An airline training centre needs a full flight simulator: a closed flight deck for two pilots, an instructor and an observer, moved in all six directions, with an outside view that looks distant and lies in the same direction from both pilots' seats. Crews train in it all day, so a power failure must not leave them stranded in the air. The centre's own fitters service it with a hall crane and hand tools.

The hall is dry and heated. It offers oil at 10.3 MPa from a pump room through a floor trench, 400 V at 32 A, chilled water, and a boarding bridge that adjusts from 3.0 to 3.6 m above the floor. The concrete floor takes bonded anchors.

The maker builds special machines. It has fabrication, press, machine and paint shops, and can call on foundries, forges, composite and plastics moulders, and suppliers of hydraulics, drives, optics and electronics.

| Need | Target or limit |
|---|---|
| Output | 12 a year |
| People and their kit | 600 kg |
| Surge and sway, each alone from mid-height | ±0.9 m |
| Heave | ±0.75 m |
| Roll and pitch; yaw | ±20°; ±25° |
| Speed | 0.5 m/s; 18°/s |
| Acceleration from mid-height | 0.5 g sideways, 0.7 g upward |
| Outside view from each pilot's seat | 160° wide, 28° high |
| Cabin in plan | 8.0 × 7.1 m |
| Whole machine, without people | 21 t |
| Loss of power | down and level within 12 s |
| Guard rails | ISO 14122-3, 1,100 mm high; 890 N on any one post |
| Cost of structure, shells and motion system | €900,000 each |

**Design reasoning**

**What the motion asks for**

I allow 11.1 t for the cabin and 0.6 t for people. Lifting 11.7 t at 0.5 m/s takes 11,700 × 9.81 × 0.5 = 57 kW. The hall's 400 V, 32 A supply gives 22 kW, so electric screws would need a new supply. The oil is already there, so the machine moves on oil.

Stacked slides and gimbals could give the six motions, but every stage carries those above it, and the bottom slide alone needs 11,700 × 4.9 = 57 kN. Six legs between base and cabin carry the load in parallel, and all six are alike.

**Where the legs stand**

The lower joints lie in pairs 400 mm apart on a 2,500 mm radius, and the upper pairs 250 mm apart on 2,000 mm. Each leg spans 2,024 mm in plan. With the joint planes 2,750 mm apart, it is √(2,024² + 2,750²) = 3,415 mm long.

A surge of 0.9 m stretches the longest leg to 4,002 mm. Heave of ±0.75 m takes the legs from 2,845 to 4,043 mm, a range of 1,198 mm, so a stroke of 1,100 mm would fall short. I take 1,524 mm, from 2,650 to 4,174 mm between joint centres. Surge then reaches 1.1 m, at 4,147 mm. Retracted, the deck stands 3,266 mm above the floor, within the bridge's range.

**The jack**

At rest a leg carries 11,700 × 9.81 / (6 × 0.805) = 24 kN, and the rods' weight brings it to about 25. I estimate 74 kN at most for 0.6 g sideways or 0.8 g of heave from the middle. A 100 mm bore pushes with 10.3 × 7,854 = 81 kN. With a 70 mm rod it pulls with 10.3 × 4,006 = 41 kN.

Even if the whole extended leg were only hollow rod, 70 by 30 mm, it would buckle at π²EI/L² = 135 kN.

At 18°/s the upper joints move at 2.0 × 0.314 = 0.63 m/s, so I design for 0.7 m/s. That needs 0.7 × 7,854 = 5.5 L/s, a servo valve of 330 L/min on each leg.

Barrels are honed tube, honed again after the collars are welded on. Rods are ground hollow bar, chromed, with a bought position probe inside. Collars are sawn from square bar, caps are turned, and manifolds are drilled ground bar. The rod runs on an oil film in two bronze bushes. Rows of small holes, covered one by one, slow the piston at each end.

**Coming down without power**

A brake would hold the crew in the air. Instead, an unpowered valve on each jack feeds the rod side from store and meters 80 L/min out of the cap side. The jack closes at 1,333,000 / 7,854 = 170 mm/s, or 9.0 s for the full stroke.

Filling six rod sides takes 6 × 4,006 × 1,524 = 37 L. Three 50 L accumulators, precharged to 6 MPa, still give 150 × (1 − 6/9) = 50 L at the 9 MPa trip. I estimate 11 L of leakage on the way, so 2 L are spare.

**Joints that take reversing load**

Ball joints would be simpler, but play would be felt at every reversal, and the upper ends swing up to 55°. Each end is therefore a cross in four taper roller bearings, which can be set free of play. While the leg is square to the trunnions, two bearings share 81 kN, about 40 kN each. At 49°, the upper joint's limit, one of them also takes a thrust of up to 81 × sin 49° = 61 kN, so their life is to be tested.

The cross is 42CrMo4, turned from flat bar. At the root of its 62 mm neck, 94 mm from the bearing's middle, it sees 40,500 × 94 / 23,400 = 163 N/mm². The cheeks are milled from S355 and stand on pads ground flat, so that the bearings keep their setting.

**The distant view**

A screen close to the windows would show each pilot a different direction. I use a spherical mirror of 2,850 mm radius, with a screen dome about the same centre and the pilots' eyes 1.0 m below it. Rays passing that far off centre focus at R / (2 cos θ) = 1,522 mm, and the screen's radius is 1,540 mm. Three projectors each light one third.

The drum round the mirror is 6.4 m across, inside the 7.1 m limit. A mirror of 3.3 m radius with the same room behind it would need 7.3 m.

Film drawn back by suction would give a seamless mirror, but needs a sealed chamber and a running pump. Nine polished aluminium sheets, stretched over one punch, need neither. Each is bonded to a frame and shimmed separately. The price is eight visible seams of 2 mm.

**Frame and shells at twelve a year**

The frame is sawn S355 box section welded in a jig, with 200 × 200 × 8 mm sills and cross beams over the joint blocks. Castings would need patterns for pieces this large.

Glass laminate would suit the round shells, but every panel occupies its mould while it cures, and its ribs must be bonded. I choose aluminium, 4 mm thick on skirt, drum and crown, 10.7 kg/m². One tool forms the six nose panels of the skirt, one the nine drum sectors and one the nine crown sectors. Panels that curve one way, such as the side walls, are rolled; end walls and roofs are cut flat. Ribs are welded on. The cost aim decides this: few tools, repeated pieces and stock sections.

**People at the edges**

The balcony rails are S355 tube, 42.4 × 4 mm: 890 × 1,070 / 4,241 = 225 N/mm² at the foot, against 355 at yield. The roof posts are 6061-T6, which welding softens. They stand unwelded in sockets 120 mm deep, where 890 × 949 / 4,932 = 171 N/mm², against 240. At the back, knee rails are welded to them: there 890 × 550 / 4,932 = 99 N/mm² meets softened metal that yields at about 115.

**Hoses, cables and air**

Hoses arch inward from each jack's foot to the base. Power, data and chilled water hang in loops from a stand behind the cabin. An air handler removes 0.67 m³/s × 1.2 × 1,005 × 12 K = 9.7 kW. The door, gates, bridge, low oil pressure and stop buttons all open one stop chain.

**Putting it together and reaching it again**

1. Base corners slide over the beams with 5 mm of room, and are shimmed, bolted and anchored.
2. Legs are built aside and bolted down in pairs.
3. The cabin, welded and painted at the works, is craned onto retracted legs.
4. Projectors and mirror frames go in, then the crown with the screen under it.
5. One band panel closes the cabin. It is the way in behind the mirror, and the crown unscrews for larger work. The cable stand follows.

**Check against the brief**

- Output, 12 a year: the processes suit it; shop hours to be tested.
- 600 kg aboard: met at rest, 25 kN against 81. In the worst mix of strokes I estimate 68 kN push and 36 kN pull, against 81 and 41; to be tested.
- Surge, sway and heave: met. Surge reaches 1.1 m, and so does sway, with the longest leg at 4,140 mm; heave reaches +0.90 and −1.04 m.
- Roll, pitch and yaw: estimated at 25°, 25° and 30°; to be tested.
- Speed: to be tested. The jacks' screwed ports are 24 mm wide, so oil runs through them at 12 m/s at full speed, and through the manifold's 16 mm ways at 27 m/s. Flanged ports would lose less pressure.
- Acceleration: to be tested. Less is left near the ends of travel.
- View: missed over part of the width. The screen's arc gives 180° of width, crossed by the window posts. Height estimated at 30° or more, but only 26° over the far end of the instrument panel, short of the 28° asked; to be tested. Both ends of the panel must be lowered; how far is to be worked out, and the outer displays may have to move down too. Whether both pilots see the view distant and in one direction is to be worked out by tracing rays.
- Plan: met, 7.1 × 6.4 m.
- Mass: the budget is 16.5 t. My sum of the pieces is higher, 11.1 + 6 × 0.34 + 5.8 = 18.9 t, still under 21; to be weighed.
- Boarding height: met, 3.27 m.
- Loss of power: 9.0 s by calculation. The oil reserve is thin; to be tested. The precharge must drop to 5 MPa: 150 × (1 − 5/9) = 67 L leaves 19 L spare. At the 9 MPa trip a rod side pulls only 9 × 4,006 = 36 kN, all that the worst mix asks, so the way down from there has to be worked out; the trip may have to be set higher.
- Guards: missed. The rails are at least 1,102 mm high, but the bars beside the ladder's landing reach only 996 mm above the roof. The upper ones and the top bar of the ladder's cage, which is as low, must rise to at least 1,100 mm, with no more than 500 mm clear between them and the ones below. The posts carry 890 N with the stresses above; their feet, the knee rails' welds and the purlins are to be tested. ISO 14122-3 is also missed at the roof's back, where no toe board stands under the rail or the landing's side bars, and at its front: the short return rails there have neither knee rail nor toe board, and end about 0.4 m short of the projector hood's wall. The back and the landing's sides need toe boards; the return rails need both, and must run on to that wall.
- Hall supplies: oil pressure and chilled water are used as given. The cabin's 230 V load of 45 A is 15 A a phase; the 115 V and 28 V supplies make it about 17, under 32, before the hall's cabinets are added. The buyer must confirm the oil flow: heave at 0.5 m/s draws 6 × 0.40 × 7.85 = 19 L/s.
- Cost: not costed. Shared press tools, stock sections and six equal legs serve it.
- Service: crown and legs are screwed on. Lifting points aren't in the model yet, and the buyer must say whether the crane can take the 11.1 t cabin.

One more weak spot: if a valve sticks open, I estimate that the cabin feels 1.6 g at the top stop and 2.1 g at the bottom. The position probes must open the stop chain as soon as a jack strays from its command, so that the unpowered valves cut the servo valves off; what jolt is left is to be tested.

The model below still lacks these changes. The roof's guards, the precharge, the lifting points, the cut-off for a straying jack and the panel's ends all hold up its release.

design.py (build123d, millimetres) builds the pieces and their assembly, and ends with product, the parts list, where each made piece names the folder of its shop programs. Its other words: bodies: what moves as one, the first standing still; joins: how the copies of a body hold; joints: a tree, each at 0 in the pose drawn; loops: pins that close a linkage; cables: drawn only; order: each copy with the way it comes from, and how far; show: about six seconds of the product at work; stands: false if it is held, hung or bolted down; mounted: what a wall, door or bench holds; yearly: how many are made in a year; spec: the ratings, loads, sizes and flows of such a product; drives: what moves each axis; tools: tool points with their payload. Part 1 of 6:

FILE: design.py
"""Full flight simulator: a closed cabin with a mirror display, on six hydraulic jacks."""
import math
from collections import defaultdict, namedtuple
from contextlib import contextmanager
from itertools import combinations

from build123d import *


# ---------------------------------------------------------------- sizes
# The nose points to -x and the pilots' left is -y.
LOW_R, LOW_PAIR, LOW_SKEW = 2500, 400, 45  # lower joints: circle, spacing of a pair, trunnion axis off the radius
TOP_R, TOP_PAIR = 2000, 250  # upper joints
CORNERS, BLOCKS = (180, 300, 60), (240, 0, 120)  # bearings of the base corners, and of the upper blocks and base beams
LEGS = ((180, 1), (300, -1), (300, 1), (60, -1), (60, 1), (180, -1))  # corner and hand of each leg
SHUT, STROKE = 2650, 1524  # a jack between its joint centres
POSE = dict(surge=360, sway=170, height=2860, roll=13.3, pitch=20, yaw=-4.2)
MID_HEIGHT = 3255
OIL_MPA, JACK_SPEED = 10.3, 700
RELIEF_MPA, TRIP_MPA, ABORT_FLOW = 12.5, 9, 80  # the accumulators' relief, the low-pressure stop, and the L/min out of a jack's cap side when it lets down

# Universal joint: x along the trunnions
BEARING_BORE, BEARING_D, BEARING_W = 50, 80, 20  # taper roller bearing 32010 X
CUP_SEAT = BEARING_D - 0.02  # N7
NUT_W, NUT_PITCH, SEAL_W = 11, 1.5, 8  # locknut KM10, lip seals to DIN 3760
CROSS_D, CROSS_HUB, CROSS_FLAT, CROSS_END = 124, 54, 37, 176
CROSS_NECK, CROSS_LAND, CROSS_SEAT, CROSS_WEB = 62, 55, 142, 6
SHOULDER_D = 72
CHEEK_IN, CHEEK_T, CHEEK_W, CHEEK_H, CHEEK_SCREWS, CHEEK_NIPPLE = 130, 60, 130, 131, 84, 38
CLEVIS_W, CLEVIS_T, CLEVIS_GAP, CLEVIS_ROOT, CLEVIS_END, CLEVIS_FILLET = 90, 130, 76, 100, 150, 12
CLEVIS_NECK = (70, 115)  # width and start; it passes the cheek's rim up to 49.5 degrees
LOW_SWIVEL, LOW_PIN, TOP_SWIVEL, TOP_PIN = 35, 42, 55, 49  # each way
SLEEVE_D, PIN_NECK, PIN_HEAD, PIN_FLATS, PIN_PLAY = 62, 52, (76, 8), 65, 0.03
STUD, STUD_PITCH, STUD_L = 36, 2, 45  # M36 x 2 is the largest tap
CAP_PILOT, CAP_SCREWS, CAP_DOWEL, CAP_DOWEL_Y = (25, 14), (44, 32), (8, 20), 34  # they centre, hold and clock the foot clevis on the end cap

# Jack: z from the lower joint's centre, valves on +y
BORE, ROD_D, ROD_BORE, BARREL_D = 100, 70, 30, 125
BARREL_Z = (400, 2375)
BLOCK_W, COLLAR_L, HEAD_L, GLAND_L, TIE = 170, 190, 215, 40, 120
SPIGOT_L, PISTON_L, STUD_FLANGE = 24, 130, 28
STUD_NECK, SEAL_LEAD, STUD_LOCK_R = 64, (2, 10), 24  # the seals clear the neck and its holes, and ride up 20 degrees to ISO 5597
PLUG_D, PLUG_L, PLUG_GROOVE, PLUG_SEAL = 32, 80, (28, 3.15), 70  # a pilot with an O-ring 28 x 2.5 in each end of the rod
LOCK_Z, SPANNER_HOLE, SPANNER_R = 20, (10, 12), 33  # set screws from a stud's shoulder; holes for pin spanners
PISTON_Z = BARREL_Z[0] + SPIGOT_L + 1  # underside of the piston when shut
STOP_Z = PISTON_Z + PISTON_L + STROKE + 1
COLLAR_Z = STOP_Z + SPIGOT_L  # outer end of the head collar
ROD_L = SHUT - CLEVIS_END - STUD_FLANGE - PISTON_Z - PISTON_L
GALLERY_D, GALLERY, PORT = 137, (22, 124), 109  # oil gallery and main port, from a collar's outer end
INLET_Z, CUSHION = 73, ((28, 3), (38, 3), (48, 4), (58, 5))  # the barrel's six inlets, and the holes that the piston then covers one by one
HEAD_CUSHION = ((38, 2), (48, 2.5), (58, 3))  # finer at the head, where the rod leaves half the area
FEED_Z, BUSH_D, BUSH_L, STOP_BORE, STOP_FLANGE = 2230, 82, 100, 75, (124, 10)  # oil-film rod bearing
STOP_L = BARREL_Z[1] + STOP_FLANGE[1] - STOP_Z
STOP_SEALS, STOP_WAIST = (14, 280), (28, 266, 94)
RING_Z, RING_W, RING_GROOVE = (57, 65, 73), 3, (90, 3.15)  # piston rings, which never reach a hole
GUIDE_Z, GUIDE_W, GUIDE_GROOVE = (18, 112), 25, (97, 25.2)  # the bands that the piston rides on
O_GROOVE, O_SEAT = (93.6, 5), (101, 3.2)  # radial groove and face seat; each squeezes an O-ring 93 x 4 by 20%
BUSH_TIGHT, RESTRICTOR_D = 0.09, 0.5
BORE_MOUTH, BORE_LEAD = 103, (0.8, 3)  # a countersink wider than the O-rings, then 15 degrees to ISO 3601-2
PROBE_Z, PROBE_D, PROBE_HOLE, MAGNET = 325, 48, 16, (33, 8)
MAGNET_GROOVE = (34.7, 2, 3.5)  # diameter, from, to; DIN 472 has it 1.3 wide
CIRCLIP_T, PROBE_BUSH = 1.2, (11, 20)  # bore and length; it keeps the 10 mm probe 1.2 off the magnet, and the magnet off the steel
LINER_D, LINER_BORE, LINER_MOUTH, LINER_L = 29, 13, 20, ROD_L - 2 * PLUG_L - 1  # it carries the probe's tip, and grows 0.6 more than the rod in warm oil
MAGNET_Z = MAGNET_GROOVE[1] + CIRCLIP_T
CAP_FLANGE, CAP_BODY, CAP_NECK, CAP_OUTLET = (204, 40), 130, 90, 300
GLAND_SEAT, GLAND_DRAIN = 85, (84, 20)
MANIFOLD_W, MANIFOLD_H, MANIFOLD_Z = 150, 80, (410, 655)
VALVE_PORTS, VALVE_SCREWS = 50.8, (85.7, 73)  # face to ISO 10372, size 06
RELIEF_T, ABORT_T, VALVE_FOOT = 50, 60, (104, 94, 35)  # two sandwich valves lie under the servo valve
VALVE_Z = BARREL_Z[0] + PORT + VALVE_PORTS / 2
FACE_Y = BLOCK_W / 2
PIPE_D, PIPE_WALL, PIPE_Y, HOSE_DIP = 38, 4, FACE_Y + MANIFOLD_H / 2, 30
PAD_SCREWS = [(x, z) for x in (-63, 63) for z in (65, 165)]  # on a collar's port face
PORT_BLOCK_H, PORT_BLOCK_Z = 80, (COLLAR_Z - 185, COLLAR_Z - 45)
SENSOR_Z, FEED_X, DRAIN_Z = 630, 40, 17  # ports of the rod-side sensor, the bearing's feed and the gland's drain
COUPLING_SEAT, CLIP_Z, SADDLE_T = 24, 1500, 20
PIPE_L = PORT_BLOCK_Z[0] - MANIFOLD_Z[1] - 2 * COUPLING_SEAT

# Base. A corner has x outward; a side has n outward and u along its beam
GROUND, PAD_SEAT = 0.5, (2690, 600)  # taken off each face of a joint pad; how far the lower one's seat reaches
FLOOR_T, BEAM_H, TOP_T, LOW_PAD_T = 20, 250, 40, 60 - 2 * GROUND
BEAM_OUT, BEAM_W, BEAM_L, NOSE_R = 1640, 400, 3900, 2900
SITE_GAP, BEAM_SHIM = 5, (80, 560)  # a corner clears its rolled beams above, outside and at their ends; shims of 2 to 8 are picked to fill the gap above
BEAM_IN, BEAM_TOP, WALL_U = BEAM_OUT - SITE_GAP - BEAM_W, FLOOR_T + BEAM_H, BEAM_L / 2 + SITE_GAP
LUG_U, LUG_BOLTS = 1620, (BEAM_IN + 60, BEAM_OUT - 60)  # where the corners are bolted to the beams
BASE_TOP = BEAM_TOP + SITE_GAP + TOP_T
LOW_Z = BASE_TOP + LOW_PAD_T + CHEEK_H
WALL_T, WEB_T, FOOT_U, FOOT_REACH, TOE_REACH, FOOT_RISE = 15, 20, (1680, 2230), 220, 440, 270
ANCHORS = ((2050, 775), (2560, 600), (3060, 400), (3240, 170))
COVER_Z, COVER_T, COVER_OUT, COVER_R = 490, 4, 1310, 1680
BEARER, SEAM_BEARER_W, SEAM_START, COVER_LIP = (30, 50, 3), 70, 320, 25  # a frame carries every edge of the covers, which are stood on
EDGE_N, CORNER_N, BEARER_Z = COVER_OUT - COVER_LIP, COVER_R - COVER_LIP, COVER_Z - COVER_T - BEARER[1]
COVER_POSTS = (-720, 0, 720)
CROSS_BEARERS = {"Inner bearer": 400, "Middle bearer": 800}  # the accumulators lift out beside them
EDGE_SCREWS, SEAM_SCREWS = (-1050, 0, 1050), (400, 1350)
SPOKE_Z, HUB_AF, HUB_T = 40, 400, 20
SPLITTER_AF, SPLITTER_H, SPLITTER_LEVELS = 200, 250, (45, 115, 200)  # store, pressure, return
ACCUMULATOR_D, ACCUMULATOR_L, ACCUMULATOR_AT, CRADLE_U = 229, 1900, (1075, 250), 600
SAFETY_BLOCK, SAFETY_NECK, VESSEL_THREAD = (110, 100, 150), 40, (50, 2, 25)  # on each accumulator's oil port
RETURN_R, DRAIN_WAY = 42, (66, 18)  # the three return trunks; the drain's own way through an outlet block
OUTLET, OUTLET_AT, OUTLET_PORTS = (200, 160, 100), (1440, 1450), ((-45, -40), (45, 40))
BOX, BOX_T, BOX_R, BOARD, BOARD_HOLES = (200, 280, 74), 4, 2060, (100, 180, 1.6), (88, 168)
PLUGS, PLUG_H, GLAND_Z, BOX_SCREW_Y = {"trunk": (-40, 0), "leg": (-10, 78), "lamp": (29, 78)}, 11, 42, 112  # the board's sockets
LOW_DOWEL, PAD_RIB_X, KNEE_AT, KNEE_SKEW, PAD_RIB_T = (2440, 420), 2535, (2715, 275), 30, 30
SPLITTER_SCREW_R, HUB_SCREW_R, OUTLET_SCREW_N = 85, 170, 78
STAND_RUNGS, STAND_BUTTON_Z = range(350, 2800, 400), 1450
EARTH_STAND, EARTH_BASE, EARTH_CABIN_X = (130, 360), (1560, -480), 1815
LAMP_AT, LOW_BOLTS = (2180, 430), ((2278, 45), (2310, 450), (2620, 110), (2800, 100))
STAND_AT, STAND_W, LOOP_D, LOOP_PITCH = (6050, -600), 900, 100, 130  # no mix of strokes brings the cabin within 450 of the stand
STAND_H = 3000  # it gives the loops slack for every pose

# Cabin: its origin is the middle of the upper joints
TOP_PAD_T, FOOT_T, TOP_PAD = 40 - 2 * GROUND, 30, (400, 560)
TOP_BOLTS = ((-145, -65, 65, 145), 240)
SHIELD_T, SHIELD_R, SHIELD_TIP = 15, 200, 270
SHIELD_STAY, STAY_LEAN = (40, -205), 30  # where the two slanted ribs start, beside the middle one
SHIELD_SCREWS = (240, 285)  # the shield comes off to set the bearings behind it
FRAME_Z = CHEEK_H + TOP_PAD_T + FOOT_T
SILL, SILL_Y, SILL_X, SILL_CAP = 200, 1750, (-1850, 2150), 10
DECK_Z, DECK_T, JOIST, CHORD_H = 1050, 4, 100, 150
JOIST_Z = DECK_Z - DECK_T - JOIST
CHORD_Z, SILL_TOP = JOIST_Z - CHORD_H, FRAME_Z + SILL
BAY = 750
STATIONS = [-3250 + BAY * k for k in range(9)]  # joists and posts
CROSS_BEAMS = (-1750, -1000, 2000)
BRACE_LEAN, STRUT_RISE, DIAGONAL_SKEW, DIAGONAL_Y = 50, 36, 25, 150
CROSS_BRACES = ((100, 1), (1540, -1))  # trusses on the two cross beams that carry the joint blocks: foot and lean
DECK_SEAMS = (-4070, -3250, -1750, -250, 1250, 2000, 3050)
NOSE_BEARERS = {"Nose bearer": (400, 700), "Short nose bearer": (1050, 520)}  # y and length

SKIN, SEAM, ROOT_GAP, BUTT_GAP = 4, 10, 0.1, 0.5  # sheet, open joint between panels, gaps at a fillet and a butt weld
HALF_W, NOSE_X, TAIL_X, TAIL_R, TAIL_RUN = 3000, -1065, 3050, 600, 320  # plan of the skirt
WALL_X = (-260, 140, 2130, 2480)  # edges of the side wall's panels
SKIRT_ARCS, SKIRT_FLAT, SKIRT_SECTOR = ((1200, 28), (350, 57)), 10, 30
RIB_T, RIB_W, CLEAT_H = 20, 230, 170
RIB_SCREWS, RIB_ANGLE, CLEAT_ANGLE = (30, 180), 9, 12  # from the deck's edge, and off a round panel's middle
NARROW_RIB_SCREWS = (RIB_SCREWS[0], 115)  # where the band leaves no more of the deck free
RIB_REACH = {"Front skirt": 460, "Side skirt": 710, "Tail skirt": 850, "Corner skirt": 230}
SKIRT_FLANGE_T, SKIRT_FLANGE_W, SKIRT_FLANGE_TOP, SKIRT_FLANGE_TOE = 12, 50, 120, 350  # it starts under the joists, and ends short of the chin
SKIRT_SHIM_T, SKIRT_BOLTS = 4, range(160, 800, 210)  # shims of 1 to 7 close the ring; the bolts lie this far down a seam
SKIRT_WAY, PAST_CHIN = ((-330, -450), (-560, -450)), 600  # a fitter's way from a seam, past the ribs and over the toe
CHIN_X, CHIN_Y, CHIN_Z, CHIN_TOP, CHIN_END, INTAKE_Y = -3340, 2050, 277, 850, -2420, 1330
BELLY_T, BELLY_Y, BELLY_SEAMS, KEEL_Y, RAMP_SCREWS = 3, 1950, (-1000, 60, 1130, 2200), 950, (1550, 100)
CHIN_LAMP, RAMP_LIP, KEEL_NOSE = (CHIN_X + 50, 70 - CHIN_Y, CHIN_Z), 110, (-2340, -1900)
BELLY_LAMP = (120, 1905)
CHIN_BEARERS, RAMP_BEARER, CHIN_SCREWS = (-3200, -2700), -2330, (100, 850, 1600)
BELLY_SCREWS, SEAM_SCREW_Y = ((-750, -150), (350, 900), (1350, 1700)), 17  # along the middle bearer and the diagonals
DRUM_X, DRUM_R, DRUM_C, DRUM_Z, DRUM_ARC, DRUM_SECTORS = -625, 3200, 3030, (1685, 3185), 192, 9  # a zone of a sphere
DRUM_PITCH = DRUM_ARC / DRUM_SECTORS
HATCH_W, HATCH_Z, HATCH_LAP = 440, (1850, 2400), 40
BAND_R, BAND_T, BAND_PITCH, BAND_TOP, HOOP_W, HOOP_T, HOOP_ARC = 2870, 3, 12, 1720, 90, 20, 48
LEDGE_T, BAND_POSTS, HOOP_SCREWS = 10, (-95, *range(-72, 73, 24), 95), (-20, -8, 8, 20)  # posts and screws by their angles
MANHOLE, CRAWLWAY = BAND_PITCH, (2650, 0, 1400)  # the band panel that comes off, and the way round behind it
CROWN_R, ROOF_TOP, ROOF_Z = 1490, 3980, 3300  # crown and roof
FLANGE_R, FLANGE_SCREWS, CHEEK_LAP, LAP_SCREWS = 3090, (-17, 0, 17), 40, (1600, 2200)  # the crown is screwed on, and lifts off for mirror and screen
RIDGE_SCREWS, HOOD_BEAMS = range(-1400, 1401, 560), (-130, 370)
# The pilots' eyes are on the drum's axis at 2400, 530 to each side. The screen lies on the mirror's focal surface, about the same centre
MIRROR_R, MIRROR_C, MIRROR_T, MIRROR_Z = 2850, 3400, 3, (1550, 3330)
DRUM_RIB_T, RIB_HOLES = 10, ((2020, 300), (2430, 270), (2830, 220))  # heights and diameters
CASSETTE_T, CASSETTE_W, CASSETTE_Z = 8, 90, (1555, 3300)  # the frame behind each mirror sector
CASSETTE_GAP, MIRROR_SHIM, MIRROR_SEAM = 4, (50, 40), 2  # shims of 1 to 7 take up a bay's 3 either way, and the setting
CASSETTE_RAILS = {"Mirror foot rail": 1565, "Mirror top rail": 3285}
SLOT_DIPS, SLOT_L, SLOT_STAGGER = (8, 32), 40, 10  # each corner of a mirror sector is set by 5 either way
SCREEN_R, SCREEN_T, SCREEN_Z, SCREEN_ARC = 1540, 10.5, (2870, ROOF_TOP - HOOP_T - 2), 60
SCREEN_SEAM = SCREEN_R / 2  # the dome is too large to form whole: its thirds are cemented where the channels meet, and polished flush under the coat
SCREEN_TRIM = 2  # off each free edge, which passes the hood's roof as the crown comes down
SCREEN_HANGERS, SCREEN_STAYS, SCREEN_SCREWS = range(-72, 73, 12), (-89, 89), (3930, 3430, 2930)  # angles and heights
WALL_FOOT, WALL_R, WALL_LEAN, WALL_ARC = (HALF_W - 6, DECK_Z + 1), 19000, 4, 8.9  # the side wall leans in as it rises
WALL_EDGE_R = 40  # its rear edge is rounded off
WALL_RIBS, ROOF_BEAM, SOLE = (135, 1135, 2135), (100, 150), (80, 12)
ROOM_X, DOOR, BACK_TOP = (-466, 865), (800, 2000), 3400
SOLE_SCREWS, BACK_SCREWS, GANTRY_X = (-80, 700, 1600, 2380), (700, 1400), (-200, 500)
PURLIN, PURLIN_Y, SEAM_Y = (100, 50), (0, 520, 1000), CROWN_R + SKIN / 2  # the roof is walked on
PURLIN_Z, BACK_X = ROOF_Z - PURLIN[1], WALL_X[3] - SKIN
RUNG_W, RUNGS, STILE, LADDER_SCREWS = 400, 8, (25, 60), (110, 370)  # the ladder stands square to the back wall
PROJECTOR_R, PROJECTOR_DIP = 1100, 5  # each throws through the drum's axis onto its own third of the screen
PROJECTORS = [(DRUM_X + PROJECTOR_R * math.cos(math.radians(aim)), PROJECTOR_R * math.sin(math.radians(aim)), aim) for aim in (-SCREEN_ARC, 0, SCREEN_ARC)]
FAN_AT, FAN_D, DUCT_D, DUCT_Z, PILOT_AIR, DESK_AIR_Y = (700, 760), 240, 100, 3035, (-570, 480), -1200
FRESH_AIR_Z, FRESH_SLOTS = 1700, 12  # behind the last cabinet of each row
HINGE_Z, LOCK_AT = (300, 1700), (45, 1050)  # the lock from the door's edge and the deck
BALCONY_BUTTON, ROOF_BUTTON, GATE_LEAD = (445, 1350), (1410, 3800), (2975, 385)  # stop buttons by y and height; where a gate's lead passes the deck
DOOR_RIB_Y, DOOR_STOP, GATE_Z, BOARD_Z = 170, (700, 40), 800, (62, 560)  # the stop's reach and diameter; heights of gates, toe boards and knee rails
TONGUE, TONGUE_T, TONGUE_PLAY, SPINDLE = (80, 130, 50), 8, 1, (16, 11)  # reach, inner lever, width; spindle and its flats
BALCONY_BEARERS, LINTEL_Z, SERVICE_HOLE, SERVICE_LAP = (460, 2420, 2560), 2950, (700, 480), 30
BALCONY = {"Balcony rail": (460, 90), "Corner rail": (2540, 135)}  # where each starts, and its bearing
RAIL_D, RAIL_WALL, RAIL_BEND, RAIL_Y, RAIL_Z, RAIL_POSTS = 42.4, 3, 130, 2480, 4385, (100, 680, 1260, 1840)
RAIL_X, RAIL_RETURN, BALCONY_X, BALCONY_H = (-220, 2000), 530, 2960, 1070
POST_WALL, HOOP_WALL, RAIL_FOOT, RAIL_FOOT_OFF = 5, 4, (160, 100, 12), 40  # a foot is as wide as the purlin or bearer under it
SOCKET_D, SOCKET_WALL, SOCKET_H, SOCKET_SCREWS = 63, 10, 120, (45, 100)
LADDER_Y, RUNG_PITCH = SEAM_Y - (STILE[1] - RAIL_D) / 2, (BACK_TOP - DECK_Z) / RUNGS
CAGE_X, CAGE_POST, CAGE_BAR, CAGE_RAILS = BALCONY_X + 63, 40, 30, 5  # it fences the ladder from the balcony's rail up, and its landing on the roof
CAGE_Y = [y + (RAIL_D + CAGE_BAR) / 2 for y in (PURLIN_Y[1], SEAM_Y)]
RAIL_PLATE, RAIL_PLATE_AT = (260, 360), (1170, 4130)

# Flight deck
SHELL_X, SHELL_T, SHELL = -825, 3, ((1470, DECK_Z), (1470, 1760), (900, 2850), (720, 2950))
FACETS = {"Nose": 60, "Quarter": 30, "Side": 0}  # what each spans of the round nose; on the horizon no post stands within 20 degrees of a pilot's view ahead
FLOOR_X, FLOOR_Y, FLOOR_CORNER, FLOOR_PLATE, SLEEPERS = (-1845, -370), 1270, (400, 530), 10, (-1650, -900, -420)
FLOOR_Z = DECK_Z + JOIST + FLOOR_PLATE
PANEL_X, PANEL_W, PANEL_KNEE, PANEL_FACE, PANEL_TILT, GLARESHIELD = -1425, 1700, 450, 440, 15, 120
PANEL_CHEEK_Y, PANEL_CHEEK_FOOT, CONSOLE_T, DESK_T = 810, 300, 8, 6
DISPLAYS = ((-640, 300), (-410, 300), (0, 300), (0, 105), (410, 300), (640, 300))  # across the panel, and up its face
SEAT_AT, PEDESTAL, CONSOLE = (-755, 530), (800, 420, 460), (700, 220, 600)
SEAT_SKEW, SEAT_COLUMN, PEDAL_X = 25, -120, -1445  # a seat runs aft and outboard along its console to let the pilot in; the pedals are 915 from the corner of its cushion
TRACKS, TRACK_H, TRACK_RIM = {"Seat track": ((240, 240), (-50, 330)), "Pedal track": ((160, 340), (-75, 75))}, 30, 25  # each carriage's size and travel
RACK, RACK_Y, RACK_X, DESK = (560, 600, 1800), 2050, (120, 740, 1500, 2130), (900, 500, 760)
RACK_RAIL, RACK_FEET = (60, 15), (500, 660)
RACK_Z = DECK_Z + RACK_RAIL[1]
RACK_TOP = RACK_Z + RACK[2]
TRUNK, CROSS_TRUNK, TRUNK_T, TRUNK_LIP = (400, 2380, 225), (350, 2320, 150), 2, 30  # air trunks on the racks, and each half of the one between them: width, length, height
TRUNK_AT, CROSS_TRUNK_X = (1200, 2120), 1810
RACK_INLET, POWER_INLET, HANDLER_OUTLET, TRUNK_BRANCH = 160, 110, (400, 260), (310, 340)
DESK_AT, MONITORS, DESK_BUTTON, CONSOLE_BUTTON_X = (700, -800), ((-230, 20, -45), (200, -110, 0)), (120, 170), 250
REAR_SEATS, SPEAKER_X, OVERHEAD_X, DETECTOR_Y, FLOOR_SCREW_Y = ((850, -230), (850, 740)), -50, -950, 700, 770
DOME_LIGHT, ROOM_LIGHT = (-850, 480), (1400, 260)
RISER_X, RISERS = 2330, [870 + k * LOOP_PITCH for k in range(6)]  # where the loops come up through the deck
COIL_AT, COIL_R, HARNESS_D, CABLE_HOLE = (RISER_X + 200, -60), (310, 200), 56, LOOP_D + 10
RACK_HOLE, SPEAKER_HOLE, NOSE_HOLE, PANEL_HOLE, ROOF_HOLE = (RACK_X[0], RACK_Y), (160, 880), (-1255, 300), (-1765, 150), (720, 1400)
PEDESTAL_X, STICK_AT, STICK_BACK = PANEL_X + 30 + PEDESTAL[0] / 2, (-1030, 900), 200

COARSE = {4: 0.7, 5: 0.8, 6: 1, 8: 1.25, 10: 1.5, 12: 1.75, 16: 2, 20: 2.5, 24: 3}
CLEARANCE = {4: 4.5, 5: 5.5, 6: 6.6, 8: 9, 10: 11, 12: 13.5, 16: 17.5, 20: 22, 24: 25}
X, Y, Z = Vector(1, 0, 0), Vector(0, 1, 0), Vector(0, 0, 1)
UP = (Align.CENTER, Align.CENTER, Align.MIN)
DOWN = (Align.CENTER, Align.CENTER, Align.MAX)


def sin(angle):
    return math.sin(math.radians(angle))


def cos(angle):
    return math.cos(math.radians(angle))


def tan(angle):
    return math.tan(math.radians(angle))


def leg_of(radius, other):
    return math.sqrt(radius**2 - other**2)


def spot(origin, z=Z, x=None):
    return Plane(origin=origin, x_dir=x, z_dir=z).location


def point(place, *at):
    return (place * Pos(*at)).position


def heading(place, way):
    return point(place, way) - place.position


def grid(a, b):
    return [(i * a / 2, j * b / 2) for i in (-1, 1) for j in (-1, 1)]


def both(half):
    """A closed outline from its half on +y."""
    return [*half, *((x, -y) for x, y in reversed(half) if y)]


def in_corner(n, u, hand=1):
    """A point of a side, as its corner sees it."""
    return n * cos(60) + u * sin(60), hand * (n * sin(60) - u * cos(60))


def platform(surge=0, sway=0, height=MID_HEIGHT, roll=0, pitch=0, yaw=0):
    return Pos(surge, sway, height) * Rot(0, 0, yaw) * Rot(0, pitch, 0) * Rot(roll, 0, 0)


def wall_y(z, inset=0.0):
    """Half the cabin's width at height z, inset from the side wall's outer face."""
    foot = Vector(WALL_FOOT) + Vector(-sin(WALL_LEAN), cos(WALL_LEAN)) * SKIRT_FLAT
    centre = foot - Vector(cos(WALL_LEAN), sin(WALL_LEAN)) * WALL_R
    return centre.X + leg_of(WALL_R - inset, z - centre.Y)


def sphere_at(radius, z, centre=DRUM_C):
    return leg_of(radius, z - centre), z


def joist_half(x):
    return round(leg_of(HALF_W - 40, max(NOSE_X - x + JOIST / 2, 0)) - 150 * (x > WALL_X[3]), -1)


RAILS = {"Balcony rail": 1960, "Corner rail": 510}  # hoops of tube, between their legs

# Sawn members: w (x), h (y), wall (0: solid), length (z), and the mitres of both ends
Member = namedtuple("Member", "w h wall length start end", defaults=(0, 0))
FOOT_LEAN, TOE_LEAN = (math.degrees(math.atan2(reach, FOOT_RISE)) for reach in (FOOT_REACH, TOE_REACH))
EDGE_U = (CORNER_N - EDGE_N * cos(60)) / sin(60)
MEMBERS = {
    "Base beam": Member(BEAM_W, BEAM_H, 8, BEAM_L),
    "Beam lug": Member(60, 40, 0, BEAM_W - 40),
    "Foot flange": Member(15, 140, 0, math.hypot(FOOT_REACH, FOOT_RISE), -FOOT_LEAN, 90 - FOOT_LEAN),
    "Toe flange": Member(15, 160, 0, math.hypot(TOE_REACH, FOOT_RISE), -TOE_LEAN, 90 - TOE_LEAN),
    "Spoke": Member(200, 80, 8, BEAM_IN - 80),
    "Edge bearer": Member(*BEARER, 2 * EDGE_U, -30, 30),
    "Corner bearer": Member(*BEARER, 2 * in_corner(EDGE_N, EDGE_U)[1], -30, 30),
    "Seam bearer": Member(SEAM_BEARER_W, *BEARER[1:], CORNER_N - BEARER[0] / 2 - SEAM_START),
    **{name: Member(*BEARER, 2 * n * tan(60) - SEAM_BEARER_W / cos(60), -60, 60) for name, n in CROSS_BEARERS.items()},
    "Shield stay": Member(35, 15, 0, 350),
    "Stand post": Member(120, 120, 5, STAND_H),
    "Stand rung": Member(50, 50, 4, STAND_W - 120),
    "Sill": Member(SILL, SILL, 8, SILL_X[1] - SILL_X[0]),
    "Cross beam": Member(SILL, SILL, 8, 2 * SILL_Y - SILL),
    "Diagonal": Member(SILL, SILL, 8, (CROSS_BEAMS[2] - CROSS_BEAMS[1] - SILL) / cos(DIAGONAL_SKEW), DIAGONAL_SKEW, DIAGONAL_SKEW),
    "Nose beam": Member(JOIST, SILL_TOP - CHIN_Z - BELLY_T, 8, SILL_X[0] - SILL_CAP - STATIONS[0] + 60),
    "Chord": Member(JOIST, CHORD_H, 8, STATIONS[-1] - STATIONS[0]),
    "Frame post": Member(80, 80, 6, CHORD_Z - SILL_TOP),
    "Brace": Member(80, 80, 5, (CHORD_Z - SILL_TOP) / cos(BRACE_LEAN), BRACE_LEAN, BRACE_LEAN),
    "Outrigger": Member(80, 80, 5, (JOIST_Z - FRAME_Z - SILL / 2) / sin(STRUT_RISE), STRUT_RISE, STRUT_RISE - 90),
    **{name: Member(JOIST, JOIST, 5, 2 * joist_half(STATIONS[k])) for name, k in (("Nose joist", 0), ("Chin joist", 1), ("Front joist", 2), ("Joist", 3), ("Tail joist", 8))},
    "Keel rail": Member(60, 40, 4, CROSS_BEAMS[2] - CROSS_BEAMS[0] + 160),
    "Band post": Member(60, 60, 4, BAND_TOP - DECK_Z - 2 * HOOP_T),
    "Wall sole": Member(*SOLE, 0, WALL_X[3] - WALL_X[0] - 2 * SKIN),
    "Room sole": Member(*SOLE, 0, ROOM_X[1] - WALL_X[0] - 60),
    "Roof beam": Member(*ROOF_BEAM, 5, 2 * (RAIL_Y + 50)),
    "Gantry beam": Member(*ROOF_BEAM, 5, 2 * CROWN_R),
    "Sleeper": Member(JOIST, JOIST, 8, 1800),
    "Cross brace": Member(80, 80, 5, (JOIST_Z - SILL_TOP) / cos(BRACE_LEAN), BRACE_LEAN, BRACE_LEAN),
    "Balcony bearer": Member(JOIST, JOIST, 5, BALCONY_X + 40 - STATIONS[-1] - JOIST / 2),
    "Rack rail": Member(*RACK_RAIL, 0, WALL_X[3] - WALL_X[0] - 20),
    "Room post": Member(60, 60, 4, ROOF_Z - DECK_Z - SOLE[1]),
    **{name: Member(60, JOIST, 4, length) for name, (_, length) in NOSE_BEARERS.items()},
    "Chin bearer": Member(50, 50, 4, 2 * SILL_Y - JOIST),
    "Belly bearer": Member(70, 50, 4, CROSS_BEAMS[2] - CROSS_BEAMS[1] - SILL),
    "Keel nose": Member(60, 40, 4, KEEL_NOSE[1] - KEEL_NOSE[0]),
    **{name: Member(*PURLIN, 3, BACK_X - x) for name, x in (("Inner purlin", ROOM_X[0] + SKIN), ("Seam purlin", ROOM_X[1]), ("Outer purlin", WALL_X[0] + SKIN))},
    "Hood beam": Member(*PURLIN[::-1], 3, 2 * CROWN_R),
    "Back sole": Member(*SOLE, 0, 2 * SEAM_Y + 100),
    "Back post": Member(60, 60, 4, PURLIN_Z - DECK_Z - SOLE[1]),
    "Door lintel": Member(60, 60, 4, 2 * PURLIN_Y[1] - 60),
    "Door rib": Member(40, 30, 3, DOOR[1] - 200),
    "Ladder foot": Member(*SOLE, 0, RUNG_W + 2 * STILE[0]),
    "Ladder stile": Member(*STILE, 3, RAIL_Z - DECK_Z - SOLE[1]),
    "Ladder rung": Member(30, 30, 3, RUNG_W),
    "Ladder stay": Member(30, 30, 3, (RUNG_W + STILE[0]) / cos(45), 45, 45),
    "Cage sole": Member(*SOLE, 0, CAGE_Y[1] - CAGE_Y[0] + SOLE[0]),
    "Cage post": Member(CAGE_POST, CAGE_POST, 3, RAIL_Z - DECK_Z - SOLE[1]),
    "Cage rail": Member(CAGE_BAR, CAGE_BAR, 3, CAGE_Y[1] - CAGE_Y[0] - CAGE_POST),
    "Cage tie": Member(CAGE_BAR, CAGE_BAR, 3, CAGE_X - CAGE_POST / 2 - WALL_X[3]),
    "Landing rail": Member(CAGE_BAR, CAGE_BAR, 3, CAGE_X - CAGE_POST / 2 - RAIL_X[1] + 15),
    "Left knee rail": Member(25, 50, 3, RAIL_Y + PURLIN_Y[2]),
    "Right knee rail": Member(25, 50, 3, RAIL_Y - SEAM_Y),
    **{name.replace("rail", "board"): Member(20, 100, 2, length) for name, length in RAILS.items()},
}

ANGLES = {  # legs along x and y from the heel
    "Rack keeper": Member(60, 30, 7, MEMBERS["Rack rail"].length),
    "Ridge beam": Member(100, 100, 6, 2 * CROWN_R - 40),
    "Lid beam": Member(60, 60, 5, CROWN_R - 70),
}

# ---------------------------------------------------------------- features
Bore = namedtuple("Bore", "at along d depth tap pitch tap_depth ream", defaults=(0, 0, 0, False))
Bend = namedtuple("Bend", "at way angle radius")  # where it begins in the flat, and the way to what it folds up
Blank = namedtuple("Blank", "flat thickness bends base")
HOLES = defaultdict(list)  # each piece's hole table


def bore(piece, at, along, d, depth, **more):
    hole = Bore(tuple(round(v, 3) + 0 for v in at), tuple(round(v, 6) + 0 for v in along), d, depth, **more)
    within = lambda h, to: to.cross(Vector(h.along)).length < 0.05 and -0.05 < to.dot(Vector(h.along)) < h.depth
    if not any(h.d == d and within(h, Vector(hole.at) - Vector(h.at)) for h in HOLES[piece]):
        HOLES[piece].append(hole)


def tapped(piece, at, along, size, deep, pitch=None, drilled=0):
    pitch = pitch or COARSE[size]
    bore(piece, at, along, round(size - pitch + 0.01, 1), max(deep + 3 * pitch, drilled), tap=size, pitch=pitch, tap_depth=deep)


def turned(profile):
    """A solid about z from (diameter, z) corners."""
    with BuildPart() as part:
        with BuildSketch(Plane.XZ):
            outline([(d / 2, z) for d, z in profile])
        revolve(axis=Axis.Z)
    return part.part


def outline(corners, mode=Mode.ADD):
    area = sum(a[0] * b[1] - a[1] * b[0] for a, b in zip(corners, [*corners[1:], corners[0]]))
    return Polygon(*(corners if area > 0 else corners[::-1]), align=None, mode=mode)


def window(x0, x1, y0, y1, mode=Mode.ADD):
    return outline([(x0, y0), (x1, y0), (x1, y1), (x0, y1)], mode)


def drill(piece):
    """Cuts the piece's hole table; threads stand at their major diameter."""
    for h in HOLES[piece]:
        d = round(h.d) - 0.5 if h.ream else h.d
        mouth = [(h.tap, -1), (h.tap, h.tap_depth), (d, h.tap_depth)] if h.tap else [(h.d, -1), (h.d, h.depth)] if h.ream else [(d, -1)]
        add(spot(h.at, h.along) * turned([(0, -1), *mouth, (d, h.depth), (0, h.depth + d / 2 / tan(59))]), mode=Mode.SUBTRACT)


def plate(piece, sketch, thickness):
    with BuildPart() as part:
        extrude(sketch.sketch, thickness, dir=Z)
        drill(piece)
    return part.part


def sawn(piece):
    w, h, wall, length, start, end = MEMBERS[piece]
    with BuildPart() as part:
        with BuildSketch(Plane.XY.offset(-w)):
            if wall:
                RectangleRounded(w, h, 2 * wall)
                RectangleRounded(w - 2 * wall, h - 2 * wall, wall, mode=Mode.SUBTRACT)
            else:
                Rectangle(w, h)
        extrude(amount=length + 2 * w)
        split(bisect_by=Plane((0, 0, 0), z_dir=(-sin(start), 0, cos(start))))
        split(bisect_by=Plane((0, 0, length), z_dir=(sin(end), 0, -cos(end))))
        drill(piece)
    return part.part


def angle_bar(piece):
    w, h, wall, length, *_ = ANGLES[piece]
    with BuildSketch() as section:
        outline([(0, 0), (w, 0), (w, wall), (wall, wall), (wall, h), (0, h)])
    return plate(piece, section, length)


def bent(piece):
    with BuildPart() as part:
        with BuildLine(Plane.XZ) as path:
            FilletPolyline((0, 0), (0, BALCONY_H), (RAILS[piece], BALCONY_H), (RAILS[piece], 0), radius=RAIL_BEND)
        with BuildSketch():
            Circle(RAIL_D / 2)
            Circle(RAIL_D / 2 - HOOP_WALL, mode=Mode.SUBTRACT)
        sweep(path=Wire(path.line.edges()))
    return part.part


def k_factor(radius, thickness):
    return 0.38 if radius <= thickness else 0.43 if radius <= 3 * thickness else 0.5


def allowance(angle, radius, thickness):
    return math.radians(abs(angle)) * (radius + k_factor(radius, thickness) * thickness)


def unrolled(thickness, *runs):
    """Bends and flat length of a section along x, from its flats and the (inside radius, angle) between them."""
    x, bends = 0, []
    for run in runs:
        if isinstance(run, tuple):
            bends.append(Bend((x, 0), (1, 0), run[1], run[0]))
            x += allowance(run[1], run[0], thickness)
        else:
            x += run
    return bends[::-1], x


def fold(bend, thickness):
    """The axis of a bend, and how it moves what lies beyond it."""
    way = Vector(bend.way)
    centre = Vector(*bend.at, thickness + bend.radius if bend.angle > 0 else -bend.radius)
    about = way.cross(Z) * math.copysign(1, bend.angle)
    return Axis(centre, about), Location(centre, about, abs(bend.angle)) * Pos(-centre - way * allowance(bend.angle, bend.radius, thickness))


def folded(piece, blank):
    """Folds or rolls a flat blank, outermost bend first."""
    flat, done = extrude(blank.flat, blank.thickness, dir=Z), []
    for bend in blank.bends:
        start = Plane(Vector(bend.at), z_dir=Vector(bend.way))
        axis, move = fold(bend, blank.thickness)
        flange = split(flat, start.offset(allowance(bend.angle, bend.radius, blank.thickness)))
        flat = split(flat, start, Keep.BOTTOM)
        roots = [f for f in flat.faces() if abs(start.to_local_coords(f.center()).Z) < 1e-4 and f.normal_at().dot(start.z_dir) > 0.999]
        inside = start.origin + start.z_dir
        done = [(move * solid if start.to_local_coords(at).Z > 0 else solid, at) for solid, at in done]
        done += [(move * flange, inside), *((revolve(root, axis, abs(bend.angle)), inside) for root in roots)]
    with BuildPart() as part:
        for solid in (flat, *(solid for solid, _ in reversed(done))):
            add(solid)
        drill(piece)
    return part.part


def strip(width, thickness, *runs):
    bends, length = unrolled(thickness, *runs)
    with BuildSketch() as flat:
        window(0, length, -width / 2, width / 2)
    return Blank(flat.sketch, thickness, bends, (runs[0] / 2, 0))


def hood(size, thickness, slope=0):
    """A sheet folded to a U, whose top may rise from the first leg."""
    width, length, height = size
    radius, outside = 1.5 * thickness, 2.5 * thickness
    leg, top = height - outside, width - 2 * outside
    return strip(length, thickness, leg, (radius, 90 - slope), top, (radius, 90 + slope), leg + top * sin(slope))


def swept(section, arc):
    """Revolves a (radius, z) section about z, evenly to both sides of +x."""
    return revolve(Rot(0, 0, -arc / 2) * (Plane.XZ * section), Axis.Z, arc)


def zone(radius, thickness, heights, centre=DRUM_C):
    """The section of a spherical shell between two heights."""
    with BuildSketch() as section:
        with Locations((0, centre)):
            Circle(radius)
            Circle(radius - thickness, mode=Mode.SUBTRACT)
        window(0, 2 * radius, *heights, Mode.INTERSECT)
    return section.sketch


def skirt_line(radius, inset):
    """The skirt's profile from the deck down, inset from its outer face."""
    with BuildLine() as line:
        run = Line((radius - inset, 0), (radius - inset, -SKIRT_FLAT))
        for bend_radius, angle in SKIRT_ARCS:
            arc = JernArc(run @ 1, run % 1, bend_radius - inset, -angle)
            run = Line(arc @ 1, arc @ 1 + (arc % 1) * SKIRT_FLAT)
    return line.edges(), Vector(radius - inset, 0), run @ 1


def skirt_section(radius):
    (outer, *outer_ends), (inner, *inner_ends) = skirt_line(radius, 0), skirt_line(radius, SKIN)
    with BuildSketch() as section:
        with BuildLine():
            add([*outer, *inner])
            for a, b in zip(outer_ends, inner_ends):
                Line(a, b)
        make_face()
        window(0, outer_ends[1].X + 1, -DECK_Z, 0, Mode.SUBTRACT)  # the toe is trimmed upright
    return section.sketch


def crown_line(drop=0.0):
    """Three points of the crown's arc, from the drum's rim to the lid."""
    rim = sphere_at(DRUM_R, DRUM_Z[1])
    return [(r, z + SKIN - drop) for r, z in (rim, ((rim[0] + CROWN_R) / 2, (rim[1] + ROOF_TOP) / 2 + 40), (CROWN_R + ROOT_GAP, ROOF_TOP))]


def grooves(d, groove, places):
    return [corner for z in places for corner in ((d, z - groove[1] / 2), (groove[0], z - groove[1] / 2), (groove[0], z + groove[1] / 2), (d, z + groove[1] / 2))]


def stud(z, way):
    """An M36 x 2 stud with its relief, from the shoulder at z outward."""
    return [(33, z), (33, z + way * 4.15), (STUD, z + way * 4.15), (STUD, z + way * (STUD_L - 1.5)), (33, z + way * STUD_L)]


def plug(z, way, grooved=True):
    """The pilot beyond a stud that goes into the rod."""
    d = PLUG_D - 0.03
    return [(size, z + way * along) for size, along in ((d, STUD_L), *grooves(d, PLUG_GROOVE, [PLUG_SEAL] * grooved), (d, PLUG_L - 2), (d - 2, PLUG_L))]


# ---------------------------------------------------------------- universal joint
# The nut clamps one eye, two spacers, both cones and the sleeve, which slides in the other eye and stands proud of it
PIN_END, PIN_SEAT, SLEEVE_END = CLEVIS_T / 2, CROSS_WEB + BEARING_W, CLEVIS_T / 2 + 2
TRUNNION = [(CROSS_D, CROSS_HUB - 8), (CROSS_D - 16, CROSS_HUB), (CROSS_NECK + 8, CROSS_HUB), (CROSS_NECK, CROSS_HUB + 4), (CROSS_NECK, CHEEK_IN - 8), (CROSS_LAND, CHEEK_IN - 4),
            (CROSS_LAND, CROSS_SEAT - 3), (BEARING_BORE, CROSS_SEAT - 1), (BEARING_BORE, CROSS_END - 1.5), (BEARING_BORE - 3, CROSS_END)]
PIN = [(PIN_HEAD[0] - 2, PIN_END + PIN_HEAD[1]), (PIN_HEAD[0], PIN_END + PIN_HEAD[1] - 1), (PIN_HEAD[0], PIN_END), (PIN_NECK - PIN_PLAY, PIN_END), (PIN_NECK - PIN_PLAY, CLEVIS_GAP / 2 + 2.5),
       (BEARING_BORE, CLEVIS_GAP / 2 + 1.5), (BEARING_BORE, -SLEEVE_END - NUT_W - 1.5), (BEARING_BORE - 3, -SLEEVE_END - NUT_W - 3)]
SLEEVE_L = SLEEVE_END - PIN_SEAT


def make_cross():
    half = [*TRUNNION, (0, CROSS_END)]
    seat = [(SHOULDER_D, CROSS_WEB), (CUP_SEAT, CROSS_WEB), (CUP_SEAT, CROSS_FLAT - 0.5), (BEARING_D + 1, CROSS_FLAT), (0, CROSS_FLAT)]
    with BuildPart() as part:
        add(Rot(0, 90, 0) * turned([*((d, -z) for d, z in reversed(half)), *half]))
        Box(3 * CROSS_END, 2 * CROSS_FLAT, 2 * CROSS_D, mode=Mode.INTERSECT)
        add(Rot(90, 0, 0) * turned([*((d, -z) for d, z in reversed(seat)), *seat]), mode=Mode.SUBTRACT)
        drill("Cross")
    return part.part


def make_cheek():
    with BuildPart() as part:
        with BuildSketch():
            Circle(CHEEK_W / 2)
            window(-CHEEK_H, 0, -CHEEK_W / 2, CHEEK_W / 2)
        extrude(amount=CHEEK_T)
        seat = CROSS_SEAT - CHEEK_IN
        add(turned([(0, 0), (SHOULDER_D, 0), (SHOULDER_D, seat), (CUP_SEAT, seat), (CUP_SEAT, CHEEK_T - 1), (BEARING_D + 2, CHEEK_T), (0, CHEEK_T)]), mode=Mode.SUBTRACT)
        drill("Cheek")
    return part.part


def clevis(piece):
    with BuildPart() as part:
        with BuildSketch(Plane.XZ):
            Circle(CLEVIS_W / 2)
            window(-CLEVIS_W / 2, CLEVIS_W / 2, 0, CLEVIS_END)
        extrude(amount=CLEVIS_T / 2, both=True)
        with BuildSketch(Plane.YZ):
            RectangleRounded(CLEVIS_GAP, 2 * CLEVIS_ROOT, CLEVIS_FILLET)
        extrude(amount=CLEVIS_W, both=True, mode=Mode.SUBTRACT)
        with Locations(*[(side * (CLEVIS_NECK[0] + CLEVIS_W) / 2, 0, CLEVIS_NECK[1]) for side in (-1, 1)]):
            Box(CLEVIS_W, CLEVIS_T, CLEVIS_END, align=UP, mode=Mode.SUBTRACT)
        for d, out in ((PIN_NECK, Y), (SLEEVE_D, -Y)):
            add(spot((0, 0, 0), out) * turned([(0, 0), (d, 0), (d, PIN_END - 1), (d + 2, PIN_END), (0, PIN_END)]), mode=Mode.SUBTRACT)
        drill(piece)
    return part.part


def make_clevis():
    return clevis("Clevis")


def make_foot_clevis():
    return clevis("Foot clevis")


def make_joint_pin():
    with BuildPart() as part:
        add(turned([(0, PIN[0][1]), *PIN, (0, PIN[-1][1])]))
        with BuildSketch(Plane.XY.offset(PIN_END)):  # a spanner holds the head while the nut is tightened
            Circle(PIN_HEAD[0])
            RegularPolygon(PIN_FLATS / 2, 6, major_radius=False, mode=Mode.SUBTRACT)
        extrude(amount=PIN_HEAD[1], mode=Mode.SUBTRACT)
    return part.part


def sleeve(length):
    with BuildPart() as part:
        Cylinder((SLEEVE_D - PIN_PLAY) / 2, length, align=UP)
        Hole((BEARING_BORE + 0.05) / 2)
        chamfer(part.edges().filter_by(GeomType.CIRCLE), 1)
    return part.part


def make_pin_sleeve():
    return sleeve(SLEEVE_L)


def make_bearing_spacer():
    return sleeve(2 * CROSS_WEB)  # the one between the cones is picked or lapped to suit them, for 0.02 of preload


def pad_seats():
    """The (x0, x1, y0, y1) of the lower pad's top that are ground after its ribs are welded on."""
    return [(BOX_R, PAD_RIB_X - 20, -PAD_SEAT[1], PAD_SEAT[1]), (BOX_R, PAD_SEAT[0], PAD_RIB_T + 20, PAD_SEAT[1]), (BOX_R, PAD_SEAT[0], -PAD_SEAT[1], -PAD_RIB_T - 20)]


def make_lower_pad():
    with BuildSketch() as sketch:
        outline(both([(2240, 500), in_corner(BEAM_OUT - 5, 1720), in_corner(BEAM_OUT - 5, 2380)]))
    with BuildPart() as part:
        extrude(sketch.sketch, LOW_PAD_T + GROUND, dir=Z)
        with BuildSketch(Plane.XY.offset(LOW_PAD_T)):
            for seat in pad_seats():
                window(*seat)
        extrude(amount=GROUND, mode=Mode.SUBTRACT)
        drill("Lower pad")
    return part.part


def make_pad_rib():
    with BuildSketch() as sketch:
        outline([(0, 0), (330, 0), (330, 20), (70, 200), (0, 200)])
    return plate("Pad rib", sketch, PAD_RIB_T)


def make_pad_knee():
    with BuildSketch() as sketch:
        outline([(0, 0), (160, 0), (160, 20), (30, 150), (0, 150)])
    return plate("Pad knee", sketch, PAD_RIB_T)


def make_upper_pad():
    with BuildSketch() as sketch:
        outline(both([(-TOP_PAD[0] / 2 - 20, TOP_PAD[1] / 2), (SHIELD_R + 30, TOP_PAD[1] / 2), (SHIELD_R + 110, 40)]))
    return plate("Upper pad", sketch, TOP_PAD_T)


def make_shield():
    with BuildSketch() as sketch:
        outline(both([(-CHEEK_H, 250), (30, 250), (SHIELD_TIP, 35)]))
        fillet(sketch.vertices().group_by(Axis.X)[1], 120)
    return plate("Shield", sketch, SHIELD_T)


def make_shield_rib():
    with BuildSketch() as sketch:
        outline([(0, CHEEK_H), (85, CHEEK_H), (85, 60), (15, 10 - SHIELD_TIP), (0, 10 - SHIELD_TIP)])
    return plate("Shield rib", sketch, WEB_T)


def make_shield_stay():
    return sawn("Shield stay")


# ---------------------------------------------------------------- jack
SPIGOT_D, PISTON_D, RUNNING_D = BORE - 0.1, BORE - 0.5, ROD_D + 0.25  # pressing the bush in and the rod's chrome leave 0.15 for the oil film
CAP_TOP = BARREL_Z[0] + SPIGOT_L
PILOT_D, PILOT_END = CAP_PILOT[0] - 0.04, CLEVIS_END - CAP_PILOT[1]
CAP_TAIL = [(PILOT_D - 2, PILOT_END), (PILOT_D, PILOT_END + 1), (PILOT_D, CLEVIS_END), (CAP_NECK, CLEVIS_END), (CAP_NECK, 200),
            (CAP_BODY, 260), (CAP_BODY, BARREL_Z[0] - CAP_FLANGE[1]), (CAP_FLANGE[0], BARREL_Z[0] - CAP_FLANGE[1])]
CAP_NOSE = [(CAP_FLANGE[0], BARREL_Z[0]), (SPIGOT_D, BARREL_Z[0]), *grooves(SPIGOT_D, O_GROOVE, [CAP_TOP - 12]), (SPIGOT_D, CAP_TOP - 2), (SPIGOT_D - 2, CAP_TOP)]
CAP_POCKET = [(PROBE_D + 2, CAP_TOP), (PROBE_D, CAP_TOP - 2), (PROBE_D, PROBE_Z), (40, PROBE_Z), (40, CAP_OUTLET - 15)]
PISTON = [(PISTON_D - 2, 0), (PISTON_D, 1), *grooves(PISTON_D, GUIDE_GROOVE, GUIDE_Z[:1]), *grooves(PISTON_D, RING_GROOVE, RING_Z), *grooves(PISTON_D, GUIDE_GROOVE, GUIDE_Z[1:]),
          (PISTON_D, PISTON_L - 1), (PISTON_D - 2, PISTON_L), *stud(PISTON_L, 1), *plug(PISTON_L, 1)]

MAGNET_SEAT = (MAGNET[0] + 0.1, MAGNET_Z + MAGNET[1] + PROBE_BUSH[1])
STUD_COLLAR = [(ROD_D, SEAL_LEAD[0]), (STUD_NECK, SEAL_LEAD[1]), (STUD_NECK, STUD_FLANGE - 1), (STUD_NECK - 2, STUD_FLANGE)]
ROD_STUD = [*reversed(plug(0, -1)), *reversed(stud(0, -1)), (ROD_D, 0), *STUD_COLLAR, *stud(STUD_FLANGE, 1)]
PLUG_SEAT = PLUG_L + 2
STOP_TUBE = [(SPIGOT_D - 2, 0), (SPIGOT_D, 2), *grooves(SPIGOT_D, O_GROOVE, STOP_SEALS[:1]), (SPIGOT_D, STOP_WAIST[0]), (STOP_WAIST[2], STOP_WAIST[0] + 8), (STOP_WAIST[2], STOP_WAIST[1] - 8), (SPIGOT_D, STOP_WAIST[1]),
             *grooves(SPIGOT_D, O_GROOVE, STOP_SEALS[1:]), (SPIGOT_D, STOP_L - STOP_FLANGE[1]), (STOP_FLANGE[0], STOP_L - STOP_FLANGE[1]), (STOP_FLANGE[0], STOP_L)]
GLAND_BORE = [(STOP_FLANGE[0] + 2.1, 0), (STOP_FLANGE[0] + 0.1, 1), (STOP_FLANGE[0] + 0.1, STOP_FLANGE[1]), (O_SEAT[0], STOP_FLANGE[1]), (O_SEAT[0], STOP_FLANGE[1] + O_SEAT[1]),
              (GLAND_DRAIN[0], STOP_FLANGE[1] + O_SEAT[1]), GLAND_DRAIN, (ROD_D + 1, GLAND_DRAIN[1]),
              (ROD_D + 1, GLAND_L - 2 * SEAL_W), (GLAND_SEAT, GLAND_L - 2 * SEAL_W), (GLAND_SEAT, GLAND_L - 1), (GLAND_SEAT + 1, GLAND_L)]
BARREL_L = BARREL_Z[1] - BARREL_Z[0]
BARREL_BORE = [(BORE + 2 * BORE_LEAD[0], 0), (BORE, BORE_LEAD[1]), (BORE, BARREL_L - BORE_LEAD[1]), (BORE + 2 * BORE_LEAD[0], BARREL_L)]
SEAT_D, WELD_PREP = BARREL_D + 0.3, 6


def radial(piece, d, angle, z, size, depth):
    bore(piece, (d / 2 * cos(angle), d / 2 * sin(angle), z), (-cos(angle), -sin(angle), 0), size, depth)


def make_end_cap():
    with BuildPart() as part:
        add(turned([(0, CAP_TAIL[0][1]), *CAP_TAIL, *CAP_NOSE, *CAP_POCKET, (0, CAP_POCKET[-1][1])]))
        drill("End cap")
    return part.part


def make_barrel():
    with BuildPart() as part:  # H8 tube, honed again after drilling and welding
        add(turned([(BARREL_D, BARREL_L), (BARREL_D, 0), *BARREL_BORE]))
        with Locations(Plane.XY, -Plane.XY.offset(BARREL_L)):
            Cone(BORE_MOUTH / 2, BORE / 2, (BORE_MOUTH - BORE) / 2, align=UP, mode=Mode.SUBTRACT)
        drill("Barrel")
    return part.part


def collar(piece, length, gallery):
    recess = [(SEAT_D, GALLERY[0]), (GALLERY_D, GALLERY[0]), (GALLERY_D, GALLERY[1]), (SEAT_D, GALLERY[1])] if gallery else []
    with BuildPart() as part:
        Box(BLOCK_W, BLOCK_W, length, align=UP)
        fillet(part.edges().filter_by(Axis.Z), 8)
        add(turned([(0, 0), (SEAT_D + 2 * WELD_PREP, 0), (SEAT_D, WELD_PREP), *recess, (SEAT_D, length - WELD_PREP), (SEAT_D + 2 * WELD_PREP, length), (0, length)]), mode=Mode.SUBTRACT)
        drill(piece)
    return part.part


def make_foot_collar():
    return collar("Foot collar", COLLAR_L, True)


def make_head_collar():
    return collar("Head collar", COLLAR_L, True)


def make_head_block():
    return collar("Head block", HEAD_L, False)


def make_piston():
    (seat, floor), (root, z0, z1) = MAGNET_SEAT, MAGNET_GROOVE
    with BuildPart() as part:
        add(turned([(seat, 0), *PISTON, (PROBE_HOLE, PISTON[-1][1]), (PROBE_HOLE, floor), MAGNET_SEAT, (seat, z1), (root, z1), (root, z0), (seat, z0)]))
        drill("Piston")
    return part.part


def make_piston_rod():
    with BuildPart() as part:
        Cylinder(ROD_D / 2, ROD_L, align=UP)
        Hole(ROD_BORE / 2)
        with Locations((0, 0, 0), (0, 0, ROD_L - PLUG_SEAT)):
            Cylinder(PLUG_D / 2, PLUG_SEAT, align=UP, mode=Mode.SUBTRACT)
        drill("Piston rod")
    return part.part


def make_rod_stud():
    with BuildPart() as part:
        add(turned([(0, ROD_STUD[0][1]), *ROD_STUD, (0, ROD_STUD[-1][1])]))
        drill("Rod stud")
    return part.part


def make_probe_bush():
    with BuildPart() as part:
        Cylinder(MAGNET[0] / 2, PROBE_BUSH[1], align=UP)
        Hole(PROBE_BUSH[0] / 2)
        chamfer(part.edges().filter_by(GeomType.CIRCLE), 1)
    return part.part


def make_probe_liner():
    with BuildPart() as part:
        Cylinder(LINER_D / 2, LINER_L, align=UP)
        Hole(LINER_BORE / 2)
        chamfer(part.edges().filter_by(GeomType.CIRCLE).group_by(SortBy.RADIUS)[0], (LINER_MOUTH - LINER_BORE) / 2)
    return part.part


def make_stop_tube():
    seat = [(BUSH_D + 1, 0), (BUSH_D, 1), (BUSH_D, BUSH_L), (STOP_BORE, BUSH_L)]
    with BuildPart() as part:
        add(turned([*STOP_TUBE, *((d, STOP_L - z) for d, z in seat), *reversed(seat)]))
        drill("Stop tube")
    return part.part


def make_rod_bush():
    with BuildPart() as part:  # pressed into the stop tube; the three holes are its oil pockets
        Cylinder((BUSH_D + BUSH_TIGHT) / 2, BUSH_L, align=UP)
        Hole(RUNNING_D / 2)
        chamfer(part.edges().filter_by(GeomType.CIRCLE), 1)
        drill("Rod bush")
    return part.part


def make_gland():
    with BuildPart() as part:
        Box(BLOCK_W, BLOCK_W, GLAND_L, align=UP)
        fillet(part.edges().filter_by(Axis.Z), 8)
        add(turned([(0, 0), *GLAND_BORE, (0, GLAND_L)]), mode=Mode.SUBTRACT)
        drill("Gland")
    return part.part


FACE_SEAL = (35, 2.4)  # seat of an O-ring 29 x 3


def oil_block(piece, height, ends, port):
    with BuildPart() as part:
        with BuildSketch(Plane.XY.offset(ends[0])):
            window(-MANIFOLD_W / 2, MANIFOLD_W / 2, FACE_Y, FACE_Y + height)
        extrude(amount=ends[1] - ends[0])
        with Locations(spot((0, FACE_Y, port), -Y)):
            Hole(FACE_SEAL[0] / 2, FACE_SEAL[1])
        drill(piece)
    return part.part


def make_manifold():
    return oil_block("Manifold", MANIFOLD_H, MANIFOLD_Z, BARREL_Z[0] + PORT)


def make_port_block():
    return oil_block("Port block", PORT_BLOCK_H, PORT_BLOCK_Z, COLLAR_Z - PORT)


def make_transfer_pipe():
    with BuildPart() as part:
        Cylinder(PIPE_D / 2, PIPE_L, align=UP)
        Hole(PIPE_D / 2 - PIPE_WALL)
    return part.part


def make_pipe_saddle():
    with BuildSketch() as sketch:
        window(-14, 14, 0, PIPE_Y)
        Circle(BARREL_D / 2, mode=Mode.SUBTRACT)
        with Locations((0, PIPE_Y)):
            Circle(PIPE_D / 2, mode=Mode.SUBTRACT)
    return plate("Pipe saddle", sketch, SADDLE_T)


# ---------------------------------------------------------------- base
NOSE_U = (NOSE_R - BEAM_OUT * cos(60)) / sin(60)
NOSE_HALF = in_corner(BEAM_OUT, NOSE_U)[1]
NOSE_BEND = 3 * WALL_T


def make_floor_plate():
    inner = in_corner(BEAM_IN - 20, 1130)
    with BuildSketch() as sketch:
        outline([(inner[0], 0), (3400, 0), (3400, 200), (3030, 560), (2340, 870), in_corner(BEAM_OUT + 20, 1130), inner])
        with Locations(*ANCHORS):
            Circle(13, mode=Mode.SUBTRACT)
    return plate("Floor plate", sketch, FLOOR_T)


def make_base_beam():
    return sawn("Base beam")


def make_beam_lug():
    return sawn("Beam lug")


def make_beam_shim():
    with BuildSketch() as sketch:
        RectangleRounded(*BEAM_SHIM, 10)
        Circle(14, mode=Mode.SUBTRACT)
    return plate("Beam shim", sketch, SITE_GAP)


def corner_wall_blank():
    back = (NOSE_BEND + WALL_T) * tan(30)
    side = NOSE_U - WALL_U - back
    return strip(BEAM_H + SITE_GAP, WALL_T, side, (NOSE_BEND, 60), 2 * (NOSE_HALF - back), (NOSE_BEND, 60), side)


def make_corner_wall():
    return folded("Corner wall", corner_wall_blank())


def lower_joint(hand):
    """A lower joint's centre and trunnion axis, in its corner."""
    return Pos(LOW_R, hand * LOW_PAIR / 2, LOW_Z) * Rot(0, 0, hand * LOW_SKEW)


def upper_joint(hand):
    """An upper joint's, under the middle of its block."""
    return Pos(0, hand * TOP_PAIR / 2, 0) * Rot(180, 0, 0)


CHEEK_GRID = grid(2 * CHEEK_IN + CHEEK_T, CHEEK_SCREWS)
